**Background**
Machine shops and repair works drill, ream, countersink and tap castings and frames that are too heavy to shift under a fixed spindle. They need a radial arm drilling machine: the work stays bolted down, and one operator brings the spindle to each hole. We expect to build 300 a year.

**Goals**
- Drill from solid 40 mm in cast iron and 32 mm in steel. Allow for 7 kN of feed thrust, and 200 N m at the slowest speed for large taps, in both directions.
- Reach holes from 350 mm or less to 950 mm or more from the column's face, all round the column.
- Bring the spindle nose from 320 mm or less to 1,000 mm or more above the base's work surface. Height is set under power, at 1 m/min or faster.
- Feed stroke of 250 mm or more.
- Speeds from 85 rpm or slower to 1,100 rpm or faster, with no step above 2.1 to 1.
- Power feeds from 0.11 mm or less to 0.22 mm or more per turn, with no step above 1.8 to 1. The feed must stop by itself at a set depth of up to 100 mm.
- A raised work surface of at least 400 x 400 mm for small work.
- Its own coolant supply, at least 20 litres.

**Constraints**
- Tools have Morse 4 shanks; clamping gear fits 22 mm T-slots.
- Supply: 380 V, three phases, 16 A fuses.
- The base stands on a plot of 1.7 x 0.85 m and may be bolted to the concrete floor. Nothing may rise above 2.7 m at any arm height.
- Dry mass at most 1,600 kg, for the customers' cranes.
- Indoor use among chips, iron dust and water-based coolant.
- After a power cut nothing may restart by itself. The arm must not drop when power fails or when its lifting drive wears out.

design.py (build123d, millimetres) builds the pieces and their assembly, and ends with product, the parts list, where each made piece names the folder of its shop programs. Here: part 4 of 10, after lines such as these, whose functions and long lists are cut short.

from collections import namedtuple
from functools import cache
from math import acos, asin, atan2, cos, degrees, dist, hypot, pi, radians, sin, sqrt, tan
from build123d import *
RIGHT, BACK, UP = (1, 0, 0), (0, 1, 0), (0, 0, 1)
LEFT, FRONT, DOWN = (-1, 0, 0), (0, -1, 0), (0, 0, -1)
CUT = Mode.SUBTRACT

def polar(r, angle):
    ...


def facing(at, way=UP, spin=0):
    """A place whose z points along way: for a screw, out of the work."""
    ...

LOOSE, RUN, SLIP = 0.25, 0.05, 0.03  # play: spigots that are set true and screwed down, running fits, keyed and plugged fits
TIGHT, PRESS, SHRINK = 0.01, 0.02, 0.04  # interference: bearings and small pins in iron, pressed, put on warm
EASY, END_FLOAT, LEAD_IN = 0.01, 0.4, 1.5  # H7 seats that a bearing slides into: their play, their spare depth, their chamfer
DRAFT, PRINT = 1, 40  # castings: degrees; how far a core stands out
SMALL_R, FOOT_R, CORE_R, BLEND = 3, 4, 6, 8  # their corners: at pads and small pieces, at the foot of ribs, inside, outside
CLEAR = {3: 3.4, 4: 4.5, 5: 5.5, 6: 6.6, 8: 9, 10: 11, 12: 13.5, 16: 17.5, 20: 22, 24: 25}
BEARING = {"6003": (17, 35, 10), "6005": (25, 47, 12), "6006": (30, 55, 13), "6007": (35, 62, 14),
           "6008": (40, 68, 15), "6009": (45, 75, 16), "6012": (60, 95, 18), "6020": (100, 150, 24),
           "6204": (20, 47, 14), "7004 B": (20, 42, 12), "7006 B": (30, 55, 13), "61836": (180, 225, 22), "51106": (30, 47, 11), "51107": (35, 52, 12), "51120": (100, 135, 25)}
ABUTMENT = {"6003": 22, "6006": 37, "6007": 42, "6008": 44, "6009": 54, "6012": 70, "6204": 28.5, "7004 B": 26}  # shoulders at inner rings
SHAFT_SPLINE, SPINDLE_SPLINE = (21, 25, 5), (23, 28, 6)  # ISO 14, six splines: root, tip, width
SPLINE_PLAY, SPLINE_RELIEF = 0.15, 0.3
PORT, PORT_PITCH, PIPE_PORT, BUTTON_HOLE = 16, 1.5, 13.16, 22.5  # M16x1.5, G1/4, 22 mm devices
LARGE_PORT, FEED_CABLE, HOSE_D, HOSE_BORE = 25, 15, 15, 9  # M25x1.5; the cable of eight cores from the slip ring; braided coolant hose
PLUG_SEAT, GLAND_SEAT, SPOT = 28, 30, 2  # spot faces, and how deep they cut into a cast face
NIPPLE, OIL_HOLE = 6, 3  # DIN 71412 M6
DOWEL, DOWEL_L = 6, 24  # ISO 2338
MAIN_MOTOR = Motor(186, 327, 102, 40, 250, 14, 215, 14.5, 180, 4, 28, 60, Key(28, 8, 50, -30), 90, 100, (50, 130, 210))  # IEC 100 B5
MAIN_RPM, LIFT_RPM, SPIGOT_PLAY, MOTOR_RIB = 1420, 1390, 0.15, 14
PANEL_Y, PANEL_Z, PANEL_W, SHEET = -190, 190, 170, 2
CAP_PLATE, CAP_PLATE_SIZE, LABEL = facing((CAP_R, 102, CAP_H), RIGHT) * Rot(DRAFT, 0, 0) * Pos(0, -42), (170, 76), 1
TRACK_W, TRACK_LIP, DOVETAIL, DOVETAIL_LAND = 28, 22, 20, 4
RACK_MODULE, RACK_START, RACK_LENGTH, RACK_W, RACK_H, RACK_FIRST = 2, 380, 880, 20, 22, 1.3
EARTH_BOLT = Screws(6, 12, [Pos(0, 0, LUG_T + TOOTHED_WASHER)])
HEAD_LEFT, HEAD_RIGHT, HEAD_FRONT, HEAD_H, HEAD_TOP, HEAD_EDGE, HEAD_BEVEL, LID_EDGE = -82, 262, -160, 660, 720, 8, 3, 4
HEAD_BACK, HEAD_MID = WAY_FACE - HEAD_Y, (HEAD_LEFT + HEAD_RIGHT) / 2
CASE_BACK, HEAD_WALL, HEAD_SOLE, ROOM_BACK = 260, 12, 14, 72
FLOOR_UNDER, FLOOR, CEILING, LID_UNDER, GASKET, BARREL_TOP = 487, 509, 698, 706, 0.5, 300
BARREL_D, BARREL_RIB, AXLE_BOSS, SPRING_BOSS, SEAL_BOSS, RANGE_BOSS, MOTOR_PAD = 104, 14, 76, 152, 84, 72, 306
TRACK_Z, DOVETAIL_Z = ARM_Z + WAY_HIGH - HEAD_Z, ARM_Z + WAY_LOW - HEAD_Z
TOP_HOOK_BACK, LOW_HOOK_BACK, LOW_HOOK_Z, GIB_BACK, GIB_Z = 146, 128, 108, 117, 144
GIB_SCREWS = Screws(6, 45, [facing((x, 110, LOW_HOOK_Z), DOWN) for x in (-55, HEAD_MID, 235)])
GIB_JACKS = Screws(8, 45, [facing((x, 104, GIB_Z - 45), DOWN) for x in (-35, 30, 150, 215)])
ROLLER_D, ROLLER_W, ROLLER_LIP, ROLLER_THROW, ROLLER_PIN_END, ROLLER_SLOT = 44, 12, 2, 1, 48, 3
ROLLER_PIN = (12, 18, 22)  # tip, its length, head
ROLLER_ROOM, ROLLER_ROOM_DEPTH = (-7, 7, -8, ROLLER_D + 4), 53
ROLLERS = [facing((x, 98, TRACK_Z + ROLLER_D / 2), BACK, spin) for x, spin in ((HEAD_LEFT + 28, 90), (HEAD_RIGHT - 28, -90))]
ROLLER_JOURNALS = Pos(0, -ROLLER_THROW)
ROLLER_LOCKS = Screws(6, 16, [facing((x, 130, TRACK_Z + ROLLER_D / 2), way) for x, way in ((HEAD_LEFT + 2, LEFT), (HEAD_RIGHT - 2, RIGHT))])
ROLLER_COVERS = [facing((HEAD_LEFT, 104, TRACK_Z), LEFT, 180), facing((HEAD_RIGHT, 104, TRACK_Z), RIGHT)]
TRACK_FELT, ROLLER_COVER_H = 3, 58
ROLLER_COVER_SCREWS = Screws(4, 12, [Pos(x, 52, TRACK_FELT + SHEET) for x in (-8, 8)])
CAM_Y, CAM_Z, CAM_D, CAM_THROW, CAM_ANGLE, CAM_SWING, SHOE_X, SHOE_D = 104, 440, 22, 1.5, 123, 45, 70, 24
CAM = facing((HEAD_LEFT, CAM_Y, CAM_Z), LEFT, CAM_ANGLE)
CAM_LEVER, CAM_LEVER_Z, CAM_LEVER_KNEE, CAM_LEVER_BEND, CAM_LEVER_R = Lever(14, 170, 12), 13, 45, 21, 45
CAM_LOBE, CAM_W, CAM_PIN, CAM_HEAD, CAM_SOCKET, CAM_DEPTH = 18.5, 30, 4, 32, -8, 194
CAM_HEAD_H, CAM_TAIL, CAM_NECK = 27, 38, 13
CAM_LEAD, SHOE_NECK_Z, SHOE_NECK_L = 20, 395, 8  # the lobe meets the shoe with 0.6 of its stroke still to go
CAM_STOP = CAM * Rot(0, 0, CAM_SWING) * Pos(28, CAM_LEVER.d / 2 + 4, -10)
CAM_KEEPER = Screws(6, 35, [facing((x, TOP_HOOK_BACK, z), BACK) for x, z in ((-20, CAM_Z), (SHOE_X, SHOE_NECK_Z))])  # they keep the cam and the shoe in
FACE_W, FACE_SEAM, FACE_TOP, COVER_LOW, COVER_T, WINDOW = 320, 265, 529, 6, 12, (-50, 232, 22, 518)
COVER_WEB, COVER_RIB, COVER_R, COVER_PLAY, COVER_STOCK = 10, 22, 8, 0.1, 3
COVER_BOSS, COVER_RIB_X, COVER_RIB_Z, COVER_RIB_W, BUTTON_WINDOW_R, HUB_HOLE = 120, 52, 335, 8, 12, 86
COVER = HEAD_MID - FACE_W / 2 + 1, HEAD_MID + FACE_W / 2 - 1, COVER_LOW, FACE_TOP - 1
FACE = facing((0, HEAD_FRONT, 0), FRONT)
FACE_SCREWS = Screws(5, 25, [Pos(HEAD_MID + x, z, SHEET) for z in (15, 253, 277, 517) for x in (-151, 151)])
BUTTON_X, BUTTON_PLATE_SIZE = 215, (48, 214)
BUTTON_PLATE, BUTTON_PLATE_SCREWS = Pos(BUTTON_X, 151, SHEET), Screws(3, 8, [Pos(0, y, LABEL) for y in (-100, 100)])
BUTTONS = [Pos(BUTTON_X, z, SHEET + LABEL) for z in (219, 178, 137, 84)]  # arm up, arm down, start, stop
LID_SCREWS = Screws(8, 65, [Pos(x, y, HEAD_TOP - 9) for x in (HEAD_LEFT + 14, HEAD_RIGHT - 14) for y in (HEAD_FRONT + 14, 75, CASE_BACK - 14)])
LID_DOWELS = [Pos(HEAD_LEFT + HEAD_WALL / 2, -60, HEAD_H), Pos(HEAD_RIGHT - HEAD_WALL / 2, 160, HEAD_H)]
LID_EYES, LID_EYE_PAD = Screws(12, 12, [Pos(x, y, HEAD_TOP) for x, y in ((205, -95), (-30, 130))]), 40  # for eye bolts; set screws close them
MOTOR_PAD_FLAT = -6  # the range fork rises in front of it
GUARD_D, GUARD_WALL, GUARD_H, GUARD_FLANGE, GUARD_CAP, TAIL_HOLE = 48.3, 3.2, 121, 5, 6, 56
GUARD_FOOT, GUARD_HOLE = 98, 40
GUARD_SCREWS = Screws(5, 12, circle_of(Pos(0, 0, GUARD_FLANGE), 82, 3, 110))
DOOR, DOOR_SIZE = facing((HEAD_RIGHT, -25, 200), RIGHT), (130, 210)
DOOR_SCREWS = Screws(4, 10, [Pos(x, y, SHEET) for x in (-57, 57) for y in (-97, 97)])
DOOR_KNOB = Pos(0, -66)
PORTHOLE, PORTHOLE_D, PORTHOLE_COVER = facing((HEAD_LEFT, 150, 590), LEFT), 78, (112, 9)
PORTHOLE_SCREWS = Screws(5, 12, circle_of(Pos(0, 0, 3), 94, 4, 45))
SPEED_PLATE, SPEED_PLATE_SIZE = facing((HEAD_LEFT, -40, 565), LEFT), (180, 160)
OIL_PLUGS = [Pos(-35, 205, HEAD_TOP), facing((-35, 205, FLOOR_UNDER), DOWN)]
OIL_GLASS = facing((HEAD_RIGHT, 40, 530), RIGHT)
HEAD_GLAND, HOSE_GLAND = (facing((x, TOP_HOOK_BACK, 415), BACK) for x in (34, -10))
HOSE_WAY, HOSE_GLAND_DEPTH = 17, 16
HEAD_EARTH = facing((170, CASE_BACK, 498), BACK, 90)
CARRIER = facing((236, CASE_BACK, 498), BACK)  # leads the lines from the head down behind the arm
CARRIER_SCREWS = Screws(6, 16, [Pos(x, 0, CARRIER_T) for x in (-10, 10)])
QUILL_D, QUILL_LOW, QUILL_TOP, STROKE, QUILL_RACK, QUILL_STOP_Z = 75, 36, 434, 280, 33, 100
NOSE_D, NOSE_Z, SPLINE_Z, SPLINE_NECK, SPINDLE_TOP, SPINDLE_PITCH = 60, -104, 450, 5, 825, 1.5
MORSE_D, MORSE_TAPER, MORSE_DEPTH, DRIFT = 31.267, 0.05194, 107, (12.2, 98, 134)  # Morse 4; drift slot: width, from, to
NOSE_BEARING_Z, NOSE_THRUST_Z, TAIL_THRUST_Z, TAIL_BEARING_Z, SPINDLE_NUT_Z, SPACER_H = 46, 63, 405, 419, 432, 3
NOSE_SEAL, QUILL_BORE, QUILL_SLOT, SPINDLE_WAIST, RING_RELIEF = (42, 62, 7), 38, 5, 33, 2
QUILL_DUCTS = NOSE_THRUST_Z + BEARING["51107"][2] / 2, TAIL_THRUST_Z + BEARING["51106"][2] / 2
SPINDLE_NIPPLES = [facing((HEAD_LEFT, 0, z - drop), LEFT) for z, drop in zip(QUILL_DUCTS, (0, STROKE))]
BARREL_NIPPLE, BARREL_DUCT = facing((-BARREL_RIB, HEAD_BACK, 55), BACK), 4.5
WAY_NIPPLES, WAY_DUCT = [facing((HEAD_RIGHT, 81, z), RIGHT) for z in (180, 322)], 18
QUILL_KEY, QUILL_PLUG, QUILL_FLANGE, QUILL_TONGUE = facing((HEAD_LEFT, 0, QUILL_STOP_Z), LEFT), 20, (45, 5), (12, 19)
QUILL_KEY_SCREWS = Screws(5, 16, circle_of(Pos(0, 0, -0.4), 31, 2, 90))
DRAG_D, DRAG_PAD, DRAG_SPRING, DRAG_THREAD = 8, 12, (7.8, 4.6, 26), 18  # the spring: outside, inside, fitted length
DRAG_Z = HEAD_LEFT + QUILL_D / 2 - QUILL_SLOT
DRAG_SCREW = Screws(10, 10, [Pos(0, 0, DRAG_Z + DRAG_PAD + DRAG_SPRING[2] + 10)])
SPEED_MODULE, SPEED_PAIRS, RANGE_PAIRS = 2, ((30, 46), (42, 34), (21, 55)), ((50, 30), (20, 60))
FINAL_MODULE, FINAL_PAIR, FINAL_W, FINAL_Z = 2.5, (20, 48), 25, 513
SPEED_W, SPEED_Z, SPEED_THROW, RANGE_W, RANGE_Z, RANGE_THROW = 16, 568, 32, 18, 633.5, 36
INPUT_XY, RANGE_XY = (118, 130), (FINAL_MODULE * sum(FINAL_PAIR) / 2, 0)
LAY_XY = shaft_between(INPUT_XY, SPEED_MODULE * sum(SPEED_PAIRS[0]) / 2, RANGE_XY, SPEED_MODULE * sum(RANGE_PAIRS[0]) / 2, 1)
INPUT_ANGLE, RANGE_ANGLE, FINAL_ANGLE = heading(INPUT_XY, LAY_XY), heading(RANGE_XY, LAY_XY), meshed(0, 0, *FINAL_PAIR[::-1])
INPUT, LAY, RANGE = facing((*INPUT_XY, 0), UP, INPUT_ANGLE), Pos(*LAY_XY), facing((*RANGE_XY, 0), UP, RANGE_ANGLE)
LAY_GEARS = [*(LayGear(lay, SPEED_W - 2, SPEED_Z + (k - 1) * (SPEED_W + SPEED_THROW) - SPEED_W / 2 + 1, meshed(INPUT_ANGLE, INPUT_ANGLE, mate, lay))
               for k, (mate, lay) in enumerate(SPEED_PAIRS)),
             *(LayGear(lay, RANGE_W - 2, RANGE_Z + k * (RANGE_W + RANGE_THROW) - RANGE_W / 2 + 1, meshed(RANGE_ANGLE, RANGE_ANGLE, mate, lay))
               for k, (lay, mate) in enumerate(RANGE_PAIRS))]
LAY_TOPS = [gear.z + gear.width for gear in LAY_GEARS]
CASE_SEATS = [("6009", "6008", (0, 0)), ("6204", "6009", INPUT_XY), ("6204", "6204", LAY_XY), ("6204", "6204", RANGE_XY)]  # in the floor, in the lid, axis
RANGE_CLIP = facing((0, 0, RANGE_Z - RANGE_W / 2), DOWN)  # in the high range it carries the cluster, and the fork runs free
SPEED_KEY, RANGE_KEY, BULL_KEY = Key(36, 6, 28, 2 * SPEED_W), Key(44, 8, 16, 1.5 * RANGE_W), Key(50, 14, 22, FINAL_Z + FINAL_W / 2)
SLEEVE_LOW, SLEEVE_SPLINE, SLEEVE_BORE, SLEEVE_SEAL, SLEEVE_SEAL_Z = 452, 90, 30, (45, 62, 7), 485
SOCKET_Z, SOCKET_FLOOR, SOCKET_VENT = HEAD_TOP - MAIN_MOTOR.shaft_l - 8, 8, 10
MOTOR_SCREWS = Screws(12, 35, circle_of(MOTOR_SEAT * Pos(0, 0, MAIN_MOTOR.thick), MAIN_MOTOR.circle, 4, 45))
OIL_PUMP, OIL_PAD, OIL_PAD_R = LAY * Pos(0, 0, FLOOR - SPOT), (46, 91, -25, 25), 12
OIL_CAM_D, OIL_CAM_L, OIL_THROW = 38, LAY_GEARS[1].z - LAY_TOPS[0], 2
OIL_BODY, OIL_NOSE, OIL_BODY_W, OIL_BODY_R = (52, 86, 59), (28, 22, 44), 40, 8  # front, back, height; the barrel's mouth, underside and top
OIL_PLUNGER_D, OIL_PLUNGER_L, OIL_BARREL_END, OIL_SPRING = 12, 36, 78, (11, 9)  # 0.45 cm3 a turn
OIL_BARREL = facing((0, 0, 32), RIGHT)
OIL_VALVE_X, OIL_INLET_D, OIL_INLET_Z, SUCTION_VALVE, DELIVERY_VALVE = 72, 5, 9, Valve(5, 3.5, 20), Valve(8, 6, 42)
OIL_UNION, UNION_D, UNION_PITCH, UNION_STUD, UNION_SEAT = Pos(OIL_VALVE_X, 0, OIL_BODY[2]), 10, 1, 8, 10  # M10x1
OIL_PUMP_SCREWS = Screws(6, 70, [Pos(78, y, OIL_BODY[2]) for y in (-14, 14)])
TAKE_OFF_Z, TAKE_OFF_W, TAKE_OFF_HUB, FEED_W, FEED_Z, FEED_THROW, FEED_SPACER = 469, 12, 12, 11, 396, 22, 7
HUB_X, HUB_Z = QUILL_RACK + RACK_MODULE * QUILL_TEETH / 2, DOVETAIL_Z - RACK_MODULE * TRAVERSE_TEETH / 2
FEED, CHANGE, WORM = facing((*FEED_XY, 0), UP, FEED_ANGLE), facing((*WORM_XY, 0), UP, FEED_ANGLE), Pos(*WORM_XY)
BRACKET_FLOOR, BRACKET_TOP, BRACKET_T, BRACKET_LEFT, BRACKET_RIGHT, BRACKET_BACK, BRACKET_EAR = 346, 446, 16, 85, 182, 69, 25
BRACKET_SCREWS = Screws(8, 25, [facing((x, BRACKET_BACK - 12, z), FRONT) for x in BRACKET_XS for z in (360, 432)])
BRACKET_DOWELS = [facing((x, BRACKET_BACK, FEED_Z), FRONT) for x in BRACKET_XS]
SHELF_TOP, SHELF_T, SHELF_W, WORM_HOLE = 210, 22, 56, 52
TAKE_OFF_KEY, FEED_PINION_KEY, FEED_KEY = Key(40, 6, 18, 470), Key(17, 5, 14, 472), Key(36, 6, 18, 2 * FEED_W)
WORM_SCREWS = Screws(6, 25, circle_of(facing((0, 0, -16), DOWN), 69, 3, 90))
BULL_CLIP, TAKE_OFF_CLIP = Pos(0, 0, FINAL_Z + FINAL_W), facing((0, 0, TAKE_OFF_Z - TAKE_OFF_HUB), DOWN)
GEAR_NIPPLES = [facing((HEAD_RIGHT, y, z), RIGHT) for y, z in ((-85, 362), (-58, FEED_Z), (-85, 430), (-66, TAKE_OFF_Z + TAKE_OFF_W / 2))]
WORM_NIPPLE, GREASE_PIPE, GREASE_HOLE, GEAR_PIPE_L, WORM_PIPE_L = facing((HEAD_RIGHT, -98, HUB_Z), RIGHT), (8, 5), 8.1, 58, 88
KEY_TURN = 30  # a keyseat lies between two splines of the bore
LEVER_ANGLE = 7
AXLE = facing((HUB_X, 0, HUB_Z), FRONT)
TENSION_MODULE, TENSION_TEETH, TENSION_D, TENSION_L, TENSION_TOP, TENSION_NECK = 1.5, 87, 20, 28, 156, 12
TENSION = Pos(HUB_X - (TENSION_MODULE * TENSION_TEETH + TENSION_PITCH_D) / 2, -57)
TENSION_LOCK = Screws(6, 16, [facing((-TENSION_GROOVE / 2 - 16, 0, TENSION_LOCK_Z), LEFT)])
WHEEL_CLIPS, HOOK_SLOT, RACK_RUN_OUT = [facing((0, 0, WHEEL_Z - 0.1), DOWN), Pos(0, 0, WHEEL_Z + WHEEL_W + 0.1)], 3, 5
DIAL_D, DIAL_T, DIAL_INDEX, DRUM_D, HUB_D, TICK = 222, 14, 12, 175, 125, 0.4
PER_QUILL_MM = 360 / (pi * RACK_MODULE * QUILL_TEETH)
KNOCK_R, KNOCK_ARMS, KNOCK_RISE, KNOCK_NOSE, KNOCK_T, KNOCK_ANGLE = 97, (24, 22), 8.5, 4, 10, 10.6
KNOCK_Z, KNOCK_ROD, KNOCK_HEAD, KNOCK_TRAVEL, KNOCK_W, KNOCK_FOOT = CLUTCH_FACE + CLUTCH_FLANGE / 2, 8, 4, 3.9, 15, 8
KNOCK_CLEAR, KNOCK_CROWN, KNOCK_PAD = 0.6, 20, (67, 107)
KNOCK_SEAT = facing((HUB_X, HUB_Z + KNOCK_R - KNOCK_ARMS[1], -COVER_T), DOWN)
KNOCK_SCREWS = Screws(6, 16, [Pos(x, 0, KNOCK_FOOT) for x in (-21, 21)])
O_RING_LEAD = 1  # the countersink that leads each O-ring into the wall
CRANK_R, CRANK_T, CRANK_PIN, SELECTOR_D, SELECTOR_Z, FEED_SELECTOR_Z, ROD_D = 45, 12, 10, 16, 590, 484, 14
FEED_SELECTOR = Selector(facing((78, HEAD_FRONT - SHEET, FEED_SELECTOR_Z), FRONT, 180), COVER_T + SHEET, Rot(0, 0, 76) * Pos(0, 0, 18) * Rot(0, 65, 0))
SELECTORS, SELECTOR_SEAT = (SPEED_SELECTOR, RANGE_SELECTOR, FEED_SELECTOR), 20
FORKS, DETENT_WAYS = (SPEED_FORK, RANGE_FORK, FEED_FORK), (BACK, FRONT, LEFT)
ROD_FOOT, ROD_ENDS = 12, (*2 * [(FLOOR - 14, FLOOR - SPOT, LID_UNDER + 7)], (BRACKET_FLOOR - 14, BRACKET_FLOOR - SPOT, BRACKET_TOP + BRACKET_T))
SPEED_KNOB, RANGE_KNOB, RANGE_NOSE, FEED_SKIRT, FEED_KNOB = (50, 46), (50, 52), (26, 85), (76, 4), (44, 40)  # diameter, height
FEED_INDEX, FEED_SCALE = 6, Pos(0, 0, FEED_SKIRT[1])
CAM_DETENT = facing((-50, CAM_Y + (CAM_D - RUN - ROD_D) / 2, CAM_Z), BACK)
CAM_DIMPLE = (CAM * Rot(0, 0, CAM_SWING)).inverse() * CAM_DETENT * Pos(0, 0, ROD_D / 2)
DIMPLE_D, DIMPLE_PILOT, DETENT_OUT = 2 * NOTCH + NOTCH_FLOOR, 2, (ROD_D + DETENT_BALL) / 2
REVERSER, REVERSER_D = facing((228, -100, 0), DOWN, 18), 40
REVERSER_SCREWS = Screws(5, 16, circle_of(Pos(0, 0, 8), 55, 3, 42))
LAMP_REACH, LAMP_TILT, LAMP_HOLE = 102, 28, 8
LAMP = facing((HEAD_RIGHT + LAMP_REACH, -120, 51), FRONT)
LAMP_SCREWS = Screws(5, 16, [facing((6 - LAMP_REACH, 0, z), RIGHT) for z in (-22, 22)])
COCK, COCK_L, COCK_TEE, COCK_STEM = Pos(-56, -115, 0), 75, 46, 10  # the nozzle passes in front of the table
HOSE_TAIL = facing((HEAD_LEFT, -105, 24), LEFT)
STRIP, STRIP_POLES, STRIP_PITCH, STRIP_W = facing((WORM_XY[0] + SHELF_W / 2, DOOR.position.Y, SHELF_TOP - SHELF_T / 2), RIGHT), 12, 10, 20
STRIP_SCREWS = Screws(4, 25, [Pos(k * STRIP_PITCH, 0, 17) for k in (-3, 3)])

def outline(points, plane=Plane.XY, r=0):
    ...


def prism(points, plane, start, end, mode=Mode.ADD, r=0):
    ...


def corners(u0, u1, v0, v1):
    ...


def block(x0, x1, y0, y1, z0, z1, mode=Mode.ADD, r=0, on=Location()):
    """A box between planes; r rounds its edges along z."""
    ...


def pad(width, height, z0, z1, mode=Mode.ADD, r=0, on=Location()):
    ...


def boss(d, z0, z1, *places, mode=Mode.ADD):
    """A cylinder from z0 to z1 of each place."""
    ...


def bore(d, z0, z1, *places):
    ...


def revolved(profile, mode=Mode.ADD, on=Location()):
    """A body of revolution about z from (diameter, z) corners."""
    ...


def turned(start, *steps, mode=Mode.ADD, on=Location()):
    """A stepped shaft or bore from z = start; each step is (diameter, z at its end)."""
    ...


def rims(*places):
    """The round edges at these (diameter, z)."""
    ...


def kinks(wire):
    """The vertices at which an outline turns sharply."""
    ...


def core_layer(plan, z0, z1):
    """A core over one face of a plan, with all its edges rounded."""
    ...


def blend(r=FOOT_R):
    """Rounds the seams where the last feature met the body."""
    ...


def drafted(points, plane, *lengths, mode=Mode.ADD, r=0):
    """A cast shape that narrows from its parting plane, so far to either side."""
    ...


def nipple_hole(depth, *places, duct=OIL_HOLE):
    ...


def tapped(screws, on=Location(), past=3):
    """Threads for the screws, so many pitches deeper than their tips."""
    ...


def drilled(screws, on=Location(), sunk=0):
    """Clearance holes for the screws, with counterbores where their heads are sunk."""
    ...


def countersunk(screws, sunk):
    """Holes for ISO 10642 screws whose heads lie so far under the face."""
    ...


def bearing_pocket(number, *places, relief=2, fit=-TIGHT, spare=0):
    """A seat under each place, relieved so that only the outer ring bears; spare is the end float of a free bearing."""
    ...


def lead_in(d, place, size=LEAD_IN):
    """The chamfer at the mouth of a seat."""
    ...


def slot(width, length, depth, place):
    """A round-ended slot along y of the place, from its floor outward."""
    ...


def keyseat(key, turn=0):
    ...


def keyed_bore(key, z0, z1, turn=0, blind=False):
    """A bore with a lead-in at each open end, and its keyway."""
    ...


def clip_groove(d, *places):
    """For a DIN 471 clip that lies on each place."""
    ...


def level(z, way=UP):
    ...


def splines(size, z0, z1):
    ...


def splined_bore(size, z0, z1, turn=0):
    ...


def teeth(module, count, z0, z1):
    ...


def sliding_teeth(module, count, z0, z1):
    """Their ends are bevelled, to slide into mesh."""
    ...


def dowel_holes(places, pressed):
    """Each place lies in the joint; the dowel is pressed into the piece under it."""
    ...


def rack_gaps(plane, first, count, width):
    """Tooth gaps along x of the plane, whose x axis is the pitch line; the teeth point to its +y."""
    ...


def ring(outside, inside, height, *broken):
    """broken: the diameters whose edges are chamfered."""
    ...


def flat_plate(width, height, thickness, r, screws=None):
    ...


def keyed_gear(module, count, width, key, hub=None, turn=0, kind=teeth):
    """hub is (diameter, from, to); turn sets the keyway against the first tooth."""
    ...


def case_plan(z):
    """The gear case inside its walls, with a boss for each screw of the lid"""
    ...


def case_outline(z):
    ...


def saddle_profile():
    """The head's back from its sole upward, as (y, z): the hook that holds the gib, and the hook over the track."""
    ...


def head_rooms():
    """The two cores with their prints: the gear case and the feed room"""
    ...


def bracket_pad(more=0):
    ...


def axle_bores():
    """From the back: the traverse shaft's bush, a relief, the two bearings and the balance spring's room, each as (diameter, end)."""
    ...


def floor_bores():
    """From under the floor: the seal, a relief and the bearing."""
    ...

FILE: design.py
def make_head_housing():
    top, bevel = HEAD_H - GASKET, HEAD_BEVEL
    with BuildPart() as part:
        prism([*saddle_profile(), (CASE_BACK, top), (HEAD_FRONT, top), (HEAD_FRONT, bevel), (HEAD_FRONT + bevel, 0)], Plane.YZ, HEAD_LEFT, HEAD_RIGHT)
        extrude(case_outline(0), HEAD_H, mode=Mode.INTERSECT)
        for x, inward in ((HEAD_LEFT, bevel), (HEAD_RIGHT, -bevel)):
            prism([(x, 0), (x + inward, 0), (x, bevel)], Plane.XZ, -CASE_BACK, -HEAD_FRONT, CUT)
        # bores of the spindle and feed trains
        bore(QUILL_D, 0, BARREL_TOP)
        turned(SLEEVE_SEAL_Z, *floor_bores(), mode=CUT)
        bearing_pocket("6204", *(shaft * Pos(0, 0, FLOOR) for shaft in (INPUT, LAY, RANGE)), fit=EASY)
        for number, _, at in CASE_SEATS:
            bore(BEARING[number][1] + LEAD_IN, -LEAD_IN, 0, Pos(*at, FLOOR))  # a step, in which the bearing's round edge finds its seat
        turned(-LOW_HOOK_BACK, *axle_bores(), mode=CUT, on=AXLE)
        bore(TENSION_D, 0, TENSION_TOP, TENSION)
        turned(-TENSION_LOCK.length, (TENSION_LOCK.d, 3), (CLEAR[TENSION_LOCK.d], -HEAD_LEFT), mode=CUT, on=TENSION * TENSION_LOCK.places[0])
        bore(WORM_HOLE, 0, HEAD_SOLE, WORM)
        bore(BEARING["6003"][1] - TIGHT, SHELF_TOP - SHELF_T, SHELF_TOP, WORM)
        prism(bracket_pad(5), Plane.XZ, -BRACKET_BACK, 5 - BRACKET_BACK, CUT)
        dowel_holes([*LID_DOWELS, *BRACKET_DOWELS], True)
        for fork, selector in zip(FORKS[:2], SELECTORS):
            turned(FLOOR - 15, (ROD_FOOT, FLOOR - SPOT), (ROD_D + 6, FLOOR), mode=CUT, on=Pos(fork.position.X, fork.position.Y))
            bore(SELECTOR_D, -HEAD_WALL, 0, selector.place)
            lead_in(SELECTOR_D, selector.place, O_RING_LEAD)
        block(*OIL_PAD, 0, CORE_R, CUT, r=OIL_PAD_R, on=OIL_PUMP)
        tapped(OIL_PUMP_SCREWS, OIL_PUMP)
        # saddle: rollers, clamp, gib
        for roller, cover in zip(ROLLERS, ROLLER_COVERS):
            block(*ROLLER_ROOM, -ROLLER_ROOM_DEPTH, 0, CUT, r=5, on=cover)
            turned(-ROLLER_PIN[1] - 2, (ROLLER_PIN[0], 0), (ROLLER_PIN[2], ROLLER_PIN_END), mode=CUT, on=roller * ROLLER_JOURNALS)
            tapped(ROLLER_COVER_SCREWS, cover)
        bore(ROLLER_LOCKS.d, -ROLLER_LOCKS.length - 3, 2, *ROLLER_LOCKS.places)
        bore(CAM_D, -CAM_DEPTH, 0, CAM)
        bore(SHOE_D, TRACK_Z, FLOOR, Pos(SHOE_X, CAM_Y))
        bore(8 - PRESS, 0, 10, CAM_STOP)
        detent_bore(CAM_DETENT, TOP_HOOK_BACK - CAM_DETENT.position.Y)
        tapped(CAM_KEEPER)
        bore(CLEAR[CAM_KEEPER.d], -14, 0, *CAM_KEEPER.places)
        drilled(GIB_SCREWS)
        tapped(GIB_JACKS, past=0)
        nipple_hole(WAY_DUCT + 2, *WAY_NIPPLES)
        bore(OIL_HOLE, -2, HEAD_WALL, *(place * facing((0, 0, -WAY_DUCT), RIGHT) for place in WAY_NIPPLES))
        # covers and fittings
        block(*COVER, -COVER_T, 0, CUT, r=COVER_R - 1, on=FACE)
        bore(PORTHOLE_D, -HEAD_WALL - CORE_R, 0, PORTHOLE)
        tapped(PORTHOLE_SCREWS, PORTHOLE)
        bore(REVERSER_D, -HEAD_SOLE - CORE_R, 0, REVERSER)
        turned(HEAD_LEFT, (QUILL_PLUG, -QUILL_FLANGE[1]), (QUILL_FLANGE[0], 0), mode=CUT, on=QUILL_KEY)
        bore(PORT, FLOOR_UNDER - FLOOR, 0, OIL_PLUGS[1], OIL_GLASS)
        bore(PORT, ROOM_BACK - TOP_HOOK_BACK, 0, HEAD_GLAND)
        turned(ROOM_BACK - TOP_HOOK_BACK, (HOSE_WAY, -HOSE_GLAND_DEPTH), (LARGE_PORT, 0), mode=CUT, on=HOSE_GLAND)
        bore(PIPE_PORT, -HEAD_WALL - CORE_R, 0, HOSE_TAIL)
        bore(COCK_STEM, 0, HEAD_SOLE, COCK)
        bore(LAMP_HOLE, -HEAD_WALL, 0, LAMP * facing((-LAMP_REACH, 0, 0), RIGHT))
        nipple_hole(-HEAD_LEFT, *SPINDLE_NIPPLES)
        nipple_hole(HEAD_BACK, BARREL_NIPPLE, duct=BARREL_DUCT)
        bore(GREASE_HOLE, -HEAD_WALL, 0, *GEAR_NIPPLES, WORM_NIPPLE)
        for screws, on in ((LID_SCREWS, Location()), (QUILL_KEY_SCREWS, QUILL_KEY), (BRACKET_SCREWS, Location()), (FACE_SCREWS, FACE), (DOOR_SCREWS, DOOR),
                           (WORM_SCREWS, WORM), (REVERSER_SCREWS, REVERSER), (LAMP_SCREWS, LAMP), (CARRIER_SCREWS, CARRIER),
                           (STRIP_SCREWS, STRIP), (EARTH_BOLT, HEAD_EARTH)):
            tapped(screws, on, past=3 if screws.d > 6 else 8)
        add(head_rooms(), mode=CUT)
    return part.part


def make_lid_gasket():
    with BuildPart() as part:
        extrude(case_outline(HEAD_H - GASKET) - case_plan(HEAD_H - GASKET), GASKET)
        drilled(LID_SCREWS)
        bore(CLEAR[DOWEL], -GASKET, 0, *LID_DOWELS)
    return part.part


def head_lid_skin():
    with BuildPart() as part:
        extrude(case_outline(HEAD_H), HEAD_TOP - HEAD_H, taper=DRAFT)
        fillet(part.edges().group_by(Axis.Z)[-1], LID_EDGE)
    return part.part


def head_lid_room():
    """The core, which leaves the pad that takes the bearings"""
    with BuildSketch() as plan:
        add(case_plan(0))
        with BuildSketch(mode=CUT):
            with Locations(INPUT_XY):
                Circle(MOTOR_PAD / 2)
            Polygon(*corners(HEAD_LEFT, HEAD_RIGHT, HEAD_FRONT, MOTOR_PAD_FLAT), align=None, mode=CUT)
        for d, at in ((BARREL_D, (0, 0)), (RANGE_BOSS, RANGE_XY), *((LID_EYE_PAD, (eye.position.X, eye.position.Y)) for eye in LID_EYES.places)):
            with Locations(at):
                Circle(d / 2, mode=CUT)
    with BuildPart() as part:
        extrude(case_plan(HEAD_H - PRINT), CEILING + 1 - HEAD_H + PRINT)
        fillet(part.edges().group_by(Axis.Z)[-1], FOOT_R)
        add(core_layer(plan.faces().sort_by(SortBy.AREA)[-1], HEAD_H, LID_UNDER))
    return part.part


def make_head_lid():
    (_, outside, width), recess = BEARING["6008"], HEAD_TOP - MAIN_MOTOR.spigot_h - 0.5
    with BuildPart() as part:
        add(head_lid_skin())
        add(head_lid_room(), mode=CUT)
        turned(CEILING, (BEARING["6009"][1] + EASY, recess), (MAIN_MOTOR.spigot + SPIGOT_PLAY, HEAD_TOP), mode=CUT, on=INPUT)  # IEC 100 B5
        turned(CEILING, (outside + EASY, CEILING + width + END_FLOAT), (TAIL_HOLE, HEAD_TOP), mode=CUT)
        bearing_pocket("6204", *(facing((*xy, CEILING + END_FLOAT), DOWN) for xy in (LAY_XY, RANGE_XY)), relief=0.5, fit=EASY)
        for _, number, at in CASE_SEATS:
            lead_in(BEARING[number][1] + EASY, facing((*at, CEILING + 1), DOWN))
        for fork in FORKS[:2]:
            lead_in(ROD_D, facing((fork.position.X, fork.position.Y, LID_UNDER + SPOT), DOWN), 1)
        bore(LID_EYES.d, CEILING - HEAD_TOP, 0, *LID_EYES.places)
        bore(ROD_D, LID_UNDER, ROD_ENDS[0][2] + END_FLOAT, *(Pos(fork.position.X, fork.position.Y) for fork in FORKS[:2]))
        bore(2 * ROD_D, CEILING, LID_UNDER + SPOT, *(Pos(fork.position.X, fork.position.Y) for fork in FORKS[:2]))
        bore(PORT, LID_UNDER - HEAD_TOP, 0, OIL_PLUGS[0])
        dowel_holes(LID_DOWELS, False)
        drilled(LID_SCREWS, sunk=9)
        tapped(MOTOR_SCREWS)
        tapped(GUARD_SCREWS, Pos(0, 0, HEAD_TOP))
    return part.part


def make_spindle_guard():
    """A tube, fillet-welded to its flange; the seam at its cap is ground flush."""
    with BuildPart() as part:
        boss(GUARD_D, GUARD_FLANGE, GUARD_H - GUARD_CAP)
        bore(GUARD_D - 2 * GUARD_WALL, 0, GUARD_H)
    return part.part


def make_guard_flange():
    with BuildPart() as part:
        boss(GUARD_FOOT, 0, GUARD_FLANGE)
        bore(GUARD_HOLE, 0, GUARD_FLANGE)
        drilled(GUARD_SCREWS)
    return part.part


def make_guard_cap():
    with BuildPart() as part:
        turned(GUARD_H - GUARD_CAP - 4, (GUARD_D - 2 * GUARD_WALL - 0.4, GUARD_H - GUARD_CAP), (GUARD_D, GUARD_H))
        fillet(rims((GUARD_D, GUARD_H)), 4)
    return part.part


def cover_pads(more=0):
    """On the front cover's back, for the feed crank and the depth trip."""
    pads = (FEED_SELECTOR.place.position.X, FEED_SELECTOR_Z, 15, -15, 15), (HUB_X, HUB_Z, 30, *KNOCK_PAD)
    return [corners(x - half - more, x + half + more, y + low - more, y + high + more) for x, y, half, low, high in pads]


def cover_recess(inset):
    return corners(*(edge + side * inset for edge, side in zip(WINDOW, (1, -1, 1, -1))))


def front_cover_skin():
    """As cast, with stock on both faces of the rim: a web with the hub's boss, ribs and pads."""
    (_, right, _, high), web = WINDOW, Plane.XY.offset(-COVER_WEB)
    x0, x1, half = HUB_X - COVER_RIB_X, HUB_X + COVER_RIB_X, COVER_RIB_W / 2
    with BuildSketch(web.offset(1)) as ribs:
        with Locations((HUB_X, HUB_Z)):
            Circle(COVER_BOSS / 2)
        for plan in ((x0 - half, x0 + half, HUB_Z, high - 20), (x1 - half, x1 + half, HUB_Z, COVER_RIB_Z), (x1 - half, right - 20, COVER_RIB_Z - half, COVER_RIB_Z + half)):
            Polygon(*corners(*plan), align=None)
        fillet(kinks(ribs.wire()), SMALL_R)
    with BuildPart() as part:
        drafted(corners(*(edge - side * COVER_STOCK for edge, side in zip(COVER, (1, -1, 1, -1)))), Plane.XY.offset(COVER_STOCK), -COVER_T - 2 * COVER_STOCK)
        extrude(-outline(cover_recess(2), web, 10).face(), COVER_WEB, taper=-5 * DRAFT, mode=CUT)
        fillet(part.edges().filter_by_position(Axis.Z, -COVER_WEB - 0.1, -COVER_WEB + 0.1), SMALL_R)
        extrude(-ribs.sketch.face(), COVER_RIB - COVER_WEB + 1, taper=DRAFT)
        blend(SMALL_R)
        for plan in cover_pads():
            drafted(plan, Plane.XY, -COVER_T - COVER_STOCK, r=SMALL_R)
            blend(SMALL_R)
    return part.part


def button_window():
    return BUTTON_X - 17, BUTTON_X + 17, BUTTONS[-1].position.Y - 18, BUTTONS[0].position.Y + 18


def make_front_cover():
    with BuildPart() as part:
        block(*(edge + side * COVER_PLAY for edge, side in zip(COVER, (1, -1, 1, -1))), -COVER_T, 0, r=COVER_R)
        prism(cover_recess(CORE_R), Plane.XY, -COVER_RIB, 0, r=10)
        for plan in cover_pads(SMALL_R):
            prism(plan, Plane.XY, -COVER_RIB, -COVER_T, CUT)
        add(front_cover_skin(), mode=Mode.INTERSECT)
        bearing_pocket("6012", facing((HUB_X, HUB_Z, -COVER_RIB), DOWN), relief=4)
        block(*button_window(), -COVER_T, 0, CUT, r=BUTTON_WINDOW_R)
        bore(SELECTOR_D, -COVER_T, 0, Pos(FEED_SELECTOR.place.position.X, FEED_SELECTOR_Z))
        bore(KNOCK_ROD, -COVER_T, 0, Pos(HUB_X, HUB_Z + KNOCK_R))
        tapped(KNOCK_SCREWS, KNOCK_SEAT, past=4)
        tapped(BUTTON_PLATE_SCREWS, BUTTON_PLATE, past=12)
        drilled(FACE_SCREWS)
    return part.part


def make_lower_face_plate():
    with BuildPart() as part:
        block(HEAD_MID - FACE_W / 2, HEAD_MID + FACE_W / 2, 2, FACE_SEAM - 0.5, 0, SHEET, r=2)
        bore(HUB_HOLE, 0, SHEET, Pos(HUB_X, HUB_Z))
        bore(KNOCK_ROD + 2, 0, SHEET, Pos(HUB_X, HUB_Z + KNOCK_R))
        slot(0.4, DIAL_INDEX, 0.3, Pos(HUB_X, HUB_Z + (DIAL_D + DIAL_INDEX) / 2, SHEET - 0.3))
        bore(BUTTON_HOLE, -SHEET - LABEL, 0, *BUTTONS)
        drilled(BUTTON_PLATE_SCREWS, BUTTON_PLATE)
        drilled(FACE_SCREWS)
    return part.part


def make_button_plate():
    with BuildPart() as part:
        pad(*BUTTON_PLATE_SIZE, 0, LABEL, r=22)
        bore(BUTTON_HOLE, -LABEL, 0, *(BUTTON_PLATE.inverse() * place for place in BUTTONS))
        drilled(BUTTON_PLATE_SCREWS)
    return part.part


def make_upper_face_plate():
    with BuildPart() as part:
        block(HEAD_MID - FACE_W / 2, HEAD_MID + FACE_W / 2, FACE_SEAM + 0.5, FACE_TOP, 0, SHEET, r=2)
        bore(SELECTOR_D + 1, 0, SHEET, Pos(FEED_SELECTOR.place.position.X, FEED_SELECTOR_Z))
        slot(0.4, FEED_INDEX, 0.3, Pos(FEED_SELECTOR.place.position.X, FEED_SELECTOR_Z + (FEED_SKIRT[0] + FEED_INDEX) / 2 - 1, SHEET - 0.3))
        drilled(FACE_SCREWS)
    return part.part


def make_side_door():
    with BuildPart() as part:
        pad(*DOOR_SIZE, 0, SHEET, r=8)
        drilled(DOOR_SCREWS)
        bore(CLEAR[8], 0, SHEET, DOOR_KNOB)
    return part.part


def make_inspection_cover():
    with BuildPart() as part:
        turned(-4, (PORTHOLE_D - 0.2, GASKET), PORTHOLE_COVER)
        chamfer(part.edges().filter_by(GeomType.CIRCLE).sort_by(Axis.Z)[-1], 2)
        drilled(PORTHOLE_SCREWS, sunk=6)
    return part.part


def make_inspection_gasket():
    with BuildPart() as part:
        boss(PORTHOLE_COVER[0], 0, GASKET)
        bore(PORTHOLE_D + 1, 0, GASKET)
        drilled(PORTHOLE_SCREWS)
    return part.part


def make_speed_plate():
    return flat_plate(*SPEED_PLATE_SIZE, LABEL, 3)


def make_gib():
    foot, top = HEAD_BACK + DOVETAIL_LAND + RUN, DOVETAIL_Z + DOVETAIL - 2
    with BuildPart() as part:
        prism([(foot - 1, GIB_Z), (GIB_BACK, GIB_Z), (GIB_BACK, top), (foot + DOVETAIL - 2, top), (foot - 1, DOVETAIL_Z - 1)], Plane.YZ, HEAD_LEFT, HEAD_RIGHT)
        tapped(GIB_SCREWS)
    return part.part


def make_roller_tyre():
    """A hardened tyre on a ball bearing: two of them carry the head along the arm's track."""
    with BuildPart() as part:
        boss(ROLLER_D, 0, ROLLER_W)
        chamfer(part.edges().filter_by(GeomType.CIRCLE), 0.5)
        bearing_pocket("6003", Pos(0, 0, ROLLER_W), relief=ROLLER_LIP)
    return part.part


def make_roller_pin():
    """Its two journals are off the roller's seat: turning it sets the head's height, and with that where the clamp grips."""
    (tip, tip_l, head), journals = ROLLER_PIN, ROLLER_JOURNALS
    with BuildPart() as part:
        turned(0, (BEARING["6003"][0] + TIGHT, ROLLER_W), (19.5, ROLLER_W + 1))
        boss(tip - RUN, -tip_l, 0, journals)
        boss(head - RUN, ROLLER_W + 1, ROLLER_PIN_END, journals)
        chamfer(rims((tip - RUN, -tip_l), (BEARING["6003"][0] + TIGHT, 0), (head - RUN, ROLLER_PIN_END)), 0.5)
        pad(head, ROLLER_SLOT, ROLLER_PIN_END - ROLLER_SLOT, ROLLER_PIN_END, CUT, on=journals)
    return part.part


def make_roller_cover():
    with BuildPart() as part:
        block(-TRACK_W / 2, TRACK_W / 2, 1, ROLLER_COVER_H, TRACK_FELT, TRACK_FELT + SHEET, r=2)
        drilled(ROLLER_COVER_SCREWS)
    return part.part


def make_track_felt():
    """It wipes and oils the track ahead of each roller."""
    with BuildPart() as part:
        block(-TRACK_W / 2, TRACK_W / 2, -0.3, ROLLER_COVER_H, 0, TRACK_FELT, r=0.5)
        drilled(ROLLER_COVER_SCREWS)
    return part.part


def make_clamp_cam():
    shoe, keeper = HEAD_LEFT - SHOE_X, HEAD_LEFT - CAM_KEEPER.places[0].position.X
    with BuildPart() as part:
        turned(shoe + CAM_W / 2, (CAM_D - RUN, keeper - 3.1), (CAM_NECK, keeper + 3.1), (CAM_D - RUN, 0.5), (CAM_HEAD, CAM_HEAD_H))
        boss(CAM_LOBE, shoe - CAM_W / 2, shoe + CAM_W / 2, Pos(*polar(CAM_THROW, CAM_LEAD)))
        boss(CAM_D - RUN, shoe - CAM_TAIL, shoe - CAM_W / 2)
        chamfer(rims((CAM_HEAD, CAM_HEAD_H), (CAM_D - RUN, shoe - CAM_TAIL)), 1.5)
        bore(CAM_LEVER.d + SLIP, CAM_SOCKET - 1, CAM_HEAD, facing((0, 0, CAM_LEVER_Z), RIGHT))
        bore(CAM_PIN - PRESS, -CAM_HEAD, CAM_HEAD, facing((0, 0, CAM_LEVER_Z), BACK))
        dimples(DIMPLE_D, CAM_DIMPLE)
    return part.part


def make_clamp_shoe():
    """The cam presses it on the track, which draws the gib up into the dovetail."""
    with BuildPart() as part:
        boss(SHOE_D - RUN, 0, CAM_Z - TRACK_Z - CAM_LOBE / 2 - CAM_THROW * sin(radians(CAM_ANGLE + CAM_LEAD)))
        chamfer(part.edges().filter_by(GeomType.CIRCLE), 1.5)
        revolved(corners(CAM_NECK, SHOE_D, -SHOE_NECK_L / 2, SHOE_NECK_L / 2), CUT, level(SHOE_NECK_Z - TRACK_Z))
    return part.part


def clamp_lever_end():
    return Pos(CAM_LEVER_KNEE, 0) * Rot(0, 90 - CAM_LEVER_BEND, 0) * Pos(0, 0, CAM_LEVER.length)

def make_clamp_lever():
    tip = clamp_lever_end() * Pos(0, 0, 1.5 * CAM_LEVER.thread)
    with BuildPart() as part:
        with BuildLine() as path:
            FilletPolyline((CAM_SOCKET, 0, 0), (CAM_LEVER_KNEE, 0, 0), tip.position, radius=CAM_LEVER_R)
        with BuildSketch(Plane.YZ.offset(CAM_SOCKET)):
            Circle(CAM_LEVER.d / 2)
        sweep(path=path.wire())
        revolved(corners(CAM_LEVER.thread, CAM_LEVER.d + 1, 0, 2 * CAM_LEVER.thread), CUT, clamp_lever_end())
        bore(CAM_PIN, -CAM_LEVER.d, CAM_LEVER.d, facing((0, 0, 0), BACK))
    return part.part


# ================================================================ quill and spindle
def quill_gaps():
    """The height of the rack's first gap, and their number."""
    step = pi * RACK_MODULE
    first = HUB_Z - LEVER_ANGLE / PER_QUILL_MM - 3.5 * step
    return first, int((QUILL_TOP - first) / step) + 1


def quill_seats():
    """The four bearings' bores, as (diameter, from, to). Only the thrust bearings meet a shoulder, and they lie clear of the wall;
    the radial bearings' outer rings float."""
    zs = (QUILL_LOW, NOSE_THRUST_Z - SPACER_H + RING_RELIEF, NOSE_THRUST_Z + BEARING["51107"][2], TAIL_THRUST_Z, TAIL_BEARING_Z - RING_RELIEF, QUILL_TOP)
    return [(BEARING[number][1] + play, zs[k], zs[k + 1])
            for k, number, play in ((0, "6007", EASY), (1, "51107", 2 * LOOSE), (3, "51106", 2 * LOOSE), (4, "6006", EASY))]


def make_quill():
    (first, count), seats = quill_gaps(), quill_seats()
    with BuildPart() as part:
        boss(QUILL_D - RUN, QUILL_LOW, QUILL_TOP)
        for seat in ((QUILL_BORE, QUILL_LOW, QUILL_TOP), *seats):
            bore(*seat)
        chamfer(rims((QUILL_D - RUN, QUILL_LOW), (QUILL_D - RUN, QUILL_TOP), (seats[0][0], QUILL_LOW), (seats[-1][0], QUILL_TOP)), 1)
        block(QUILL_RACK + RACK_MODULE, QUILL_D, -QUILL_D, QUILL_D, first - RACK_RUN_OUT, QUILL_TOP, CUT)
        rack_gaps(Plane((QUILL_RACK, 0, 0), x_dir=UP, z_dir=BACK), first, count, QUILL_D)
        slot(QUILL_TONGUE[0], STROKE + QUILL_TONGUE[1], QUILL_SLOT, facing((QUILL_SLOT - QUILL_D / 2, 0, QUILL_STOP_Z + STROKE / 2), LEFT))
        bore(OIL_HOLE, 0, QUILL_D, *(level(z, LEFT) for z in QUILL_DUCTS))
    return part.part


def quill_key_blank():
    with BuildPart() as part:
        turned(DRAG_Z + 0.5, (QUILL_PLUG - SLIP, -QUILL_FLANGE[1]), (QUILL_FLANGE[0] - 2 * LOOSE, 0))
        chamfer(rims((QUILL_FLANGE[0] - 2 * LOOSE, 0)), 0.5)
        turned(DRAG_Z, (DRAG_D, -DRAG_THREAD), (DRAG_SCREW.d, 0), mode=CUT)
    return part.part


def make_quill_key():
    width, length = (size - 2 * RUN for size in QUILL_TONGUE)
    with BuildPart() as part:
        add(quill_key_blank())
        with BuildSketch(Plane.XY.offset(DRAG_Z + 0.5)):
            Circle(QUILL_PLUG)
            SlotOverall(length, width, rotation=90, mode=CUT)
        extrude(amount=QUILL_SLOT, mode=CUT)
        countersunk(QUILL_KEY_SCREWS, 0.4)
    return part.part


def make_drag_pad():
    with BuildPart() as part:
        boss(DRAG_D - RUN, 0, DRAG_PAD)
        chamfer(part.edges().filter_by(GeomType.CIRCLE), 0.5)
    return part.part


def spindle_seats():
    """The land of the seal and the two bearing seats, as (diameter, from, to)."""
    return [(NOSE_SEAL[0], QUILL_LOW - 1, NOSE_BEARING_Z - 1), (BEARING["6007"][0] + TIGHT, NOSE_BEARING_Z, NOSE_THRUST_Z + 14),
            (BEARING["6006"][0] + TIGHT, TAIL_THRUST_Z - 2, SPINDLE_NUT_Z - 1)]


def spindle_profile():
    land, nose, tail = ([(d, start), (d, end)] for d, start, end in spindle_seats())
    thread_d, neck, tip = BEARING["6006"][0], SPINDLE_SPLINE[0] - 1, SPINDLE_SPLINE[1] - SPLINE_PLAY
    return [(NOSE_D - 4, NOSE_Z), (NOSE_D, NOSE_Z + 2), (NOSE_D, QUILL_LOW - 2), (NOSE_D - 2, QUILL_LOW - 1), *land, (NOSE_SEAL[0] - 1, NOSE_BEARING_Z), *nose,
            (SPINDLE_WAIST, NOSE_THRUST_Z + 17), (SPINDLE_WAIST, TAIL_THRUST_Z - 5), *tail, (thread_d - 2.5, SPINDLE_NUT_Z - 1), (thread_d - 2.5, SPINDLE_NUT_Z + 1.5),
            (thread_d, SPINDLE_NUT_Z + 1.5), (thread_d, SPLINE_Z - 1), (thread_d - 2, SPLINE_Z), (neck + 2, SPLINE_Z), (neck, SPLINE_Z + 1),
            (neck, SPLINE_Z + SPLINE_NECK), (tip, SPLINE_Z + SPLINE_NECK + 3), (tip, SPINDLE_TOP - 2), (tip - 4, SPINDLE_TOP)]


def morse_socket():
    """Morse 4, ISO 296, as (diameter, z)."""
    return [(MORSE_D, NOSE_Z), (MORSE_D - MORSE_TAPER * MORSE_DEPTH, NOSE_Z + MORSE_DEPTH)]


def make_spindle():
    width, start, end = DRIFT
    with BuildPart() as part:
        revolved([(0, NOSE_Z + MORSE_DEPTH), *morse_socket()[::-1], *spindle_profile(), (0, SPINDLE_TOP)])
        splines(SPINDLE_SPLINE, SPLINE_Z + SPLINE_NECK, SPINDLE_TOP)
        slot(width, end - start, NOSE_D, facing((-NOSE_D / 2, 0, NOSE_Z + (start + end) / 2), RIGHT))
    return part.part


def spacer(outside, shaft, length):
    return ring(outside, shaft + 0.1, length, outside, shaft + 0.1)


def make_nose_spacer():
    return spacer(ABUTMENT["6007"], BEARING["6007"][0], SPACER_H)


def make_tail_spacer():
    return spacer(ABUTMENT["6006"], BEARING["6006"][0], SPACER_H)


# ================================================================ speed gears
def sleeve_steps():
    return [(TAKE_OFF_KEY.shaft + PRESS, TAKE_OFF_Z + TAKE_OFF_W), (BEARING["6009"][0] + TIGHT, FLOOR), (ABUTMENT["6009"], FINAL_Z),
            (BULL_KEY.shaft + SHRINK, FINAL_Z + FINAL_W + 6), (ABUTMENT["6008"], CEILING), (BEARING["6008"][0] + TIGHT, CEILING + BEARING["6008"][2])]


def make_drive_sleeve():
    pinion, lower, _, gear, _, upper = steps = sleeve_steps()
    with BuildPart() as part:
        turned(SLEEVE_LOW, *steps)
        chamfer(rims((pinion[0], SLEEVE_LOW), (lower[0], pinion[1]), gear, upper), 1)
        clip_groove(BULL_KEY.shaft, BULL_CLIP)
        clip_groove(TAKE_OFF_KEY.shaft, TAKE_OFF_CLIP)
        bore(SLEEVE_BORE, SLEEVE_LOW + SLEEVE_SPLINE, upper[1])
        splined_bore(SPINDLE_SPLINE, SLEEVE_LOW, SLEEVE_LOW + SLEEVE_SPLINE)
        keyseat(BULL_KEY)
        keyseat(TAKE_OFF_KEY, KEY_TURN)
    return part.part


def make_bull_gear():
    return keyed_gear(FINAL_MODULE, FINAL_PAIR[1], FINAL_W, BULL_KEY)


def input_steps():
    head, seat = SOCKET_Z - SOCKET_FLOOR, BEARING["6009"][0]
    return [(BEARING["6204"][0] + TIGHT, FLOOR), (SHAFT_SPLINE[1] - SPLINE_PLAY, head - SPLINE_NECK), (SHAFT_SPLINE[0] - 1, head), (seat, CEILING - 5),
            (seat + 5, CEILING), (seat + TIGHT, CEILING + BEARING["6009"][2])]


def make_input_shaft():
    """Its socket takes the motor's shaft, IEC 100, 28 x 60; the keyway runs out into a cross hole."""
    low, steps = FLOOR - BEARING["6204"][2], input_steps()
    with BuildPart() as part:
        turned(low, *steps)
        chamfer(rims((steps[0][0], low), steps[-1]), 1)
        keyed_bore(MAIN_MOTOR.key._replace(shaft=MAIN_MOTOR.shaft + SLIP), SOCKET_Z, steps[-1][1], blind=True)
        bore(SOCKET_VENT, 0, MAIN_MOTOR.shaft, facing((0, 0, SOCKET_Z + SOCKET_VENT / 2 + 1), RIGHT))
        splines(SHAFT_SPLINE, FLOOR, steps[1][1])
    return part.part


def gear_shaft_steps():
    journal, _, width = BEARING["6204"]
    return [(journal + TIGHT, FLOOR), (SHAFT_SPLINE[1] - SPLINE_PLAY, CEILING), (journal + TIGHT, CEILING + width)]


def make_gear_shaft():
    """Lay shaft and range shaft."""
    low, steps = FLOOR - BEARING["6204"][2], gear_shaft_steps()
    with BuildPart() as part:
        turned(low, *steps)
        chamfer(rims((steps[0][0], low), steps[-1]), 1)
        clip_groove(SHAFT_SPLINE[1], BULL_CLIP, RANGE_CLIP)
        splines(SHAFT_SPLINE, FLOOR, CEILING)
    return part.part


def splined_gear(module, count, width, turn, kind=sliding_teeth):
    with BuildPart() as part:
        kind(module, count, 0, width)
        splined_bore(SHAFT_SPLINE, 0, width, turn)
    return part.part


def lay_gear(k):
    return splined_gear(SPEED_MODULE, LAY_GEARS[k].teeth, LAY_GEARS[k].width, -LAY_GEARS[k].angle)


def lay_place(k):
    return LAY * facing((0, 0, LAY_GEARS[k].z), UP, LAY_GEARS[k].angle)


def make_middle_speed_gear():
    return lay_gear(0)


def make_fast_speed_gear():
    return lay_gear(1)


def make_slow_speed_gear():
    return lay_gear(2)


def make_high_range_gear():
    return lay_gear(3)


def make_low_range_pinion():
    return lay_gear(4)


def make_final_pinion():
    return splined_gear(FINAL_MODULE, FINAL_PAIR[0], FINAL_W, RANGE_ANGLE - FINAL_ANGLE, teeth)


def shaft_spacer(length):
    return spacer(ABUTMENT["6204"], SHAFT_SPLINE[1], length)


def make_foot_spacer():
    return shaft_spacer(FINAL_Z - FLOOR)


def make_thin_spacer():
    return shaft_spacer(CEILING - LAY_TOPS[4])


def make_speed_spacer():
    return shaft_spacer(LAY_GEARS[1].z - LAY_TOPS[0])


def make_range_spacer():
    return shaft_spacer(LAY_GEARS[4].z - LAY_TOPS[3])


def cluster_hub(module, count, width, rings, key, turn=0):
    """A cluster's smallest gear, with a keyed seat on which the larger ones, hobbed apart, are shrunk."""
    length = width * (1 + rings)
    with BuildPart() as part:
        sliding_teeth(module, count, 0, width)
        boss(key.shaft + SHRINK, width, length)
        chamfer(rims((key.shaft + SHRINK, length)), 0.5)
        splined_bore(SHAFT_SPLINE, 0, length, turn)
        keyseat(key, turn + KEY_TURN)
    return part.part


def cluster_gear(module, count, width, key):
    return keyed_gear(module, count, width, key, turn=KEY_TURN, kind=sliding_teeth)


def make_speed_cluster_hub():
    return cluster_hub(SPEED_MODULE, SPEED_PAIRS[2][0], SPEED_W, 2, SPEED_KEY)


def make_fast_cluster_gear():
    return cluster_gear(SPEED_MODULE, SPEED_PAIRS[1][0], SPEED_W, SPEED_KEY)


def make_middle_cluster_gear():
    return cluster_gear(SPEED_MODULE, SPEED_PAIRS[0][0], SPEED_W, SPEED_KEY)


def make_range_cluster_hub():
    return cluster_hub(SPEED_MODULE, RANGE_PAIRS[0][1], RANGE_W, 1, RANGE_KEY)


def make_range_cluster_gear():
    return cluster_gear(SPEED_MODULE, RANGE_PAIRS[1][1], RANGE_W, RANGE_KEY)


# ================================================================ oil pump
def oil_cam_blank():
    with BuildPart() as part:
        boss(OIL_CAM_D, 0, OIL_CAM_L)
        chamfer(part.edges().filter_by(GeomType.CIRCLE), 0.5)
    return part.part


def make_oil_pump_cam():
    with BuildPart() as part:
        add(Pos(0, OIL_THROW) * oil_cam_blank())
        splined_bore(SHAFT_SPLINE, 0, OIL_CAM_L)
    return part.part


def oil_pump_side():
    (front, back, height), (mouth, under, top) = OIL_BODY, OIL_NOSE
    with BuildSketch(Plane.XZ) as side:
        Polygon((front, 0), (back, 0), (back, height), (front, height), (front, top), (mouth, top), (mouth, under), (front, under), align=None)
        fillet(side.vertices().group_by(Axis.X)[1].sort_by(Axis.Y)[1:3], OIL_BODY_R)
    return side.sketch


def make_oil_pump_body():
    """Oil comes in low at the back; one stepped hole holds the two balls, under and over the barrel."""
    (_, back, height), low, high = OIL_BODY, SUCTION_VALVE, DELIVERY_VALVE
    with BuildPart() as part:
        extrude(oil_pump_side(), OIL_BODY_W / 2, both=True)
        bore(OIL_PLUNGER_D, 0, OIL_BARREL_END, OIL_BARREL)
        bore(OIL_INLET_D, OIL_VALVE_X - low.seat, back, facing((0, 0, OIL_INLET_Z), RIGHT))
        turned(OIL_INLET_Z, (low.seat, low.z), (high.seat, high.z), (UNION_D, height), mode=CUT, on=Pos(OIL_VALVE_X, 0))
        drilled(OIL_PUMP_SCREWS)
    return part.part


def valve_ball(valve):
    """Where a ball lies on its seat."""
    return Pos(OIL_VALVE_X, 0, valve.z + valve.ball / 2 * cos(asin(valve.seat / valve.ball)))


def make_oil_pump_plunger():
    with BuildPart() as part:
        boss(OIL_PLUNGER_D - SLIP, 0, OIL_PLUNGER_L)
        chamfer(part.edges().filter_by(GeomType.CIRCLE), 0.5)
    return part.part
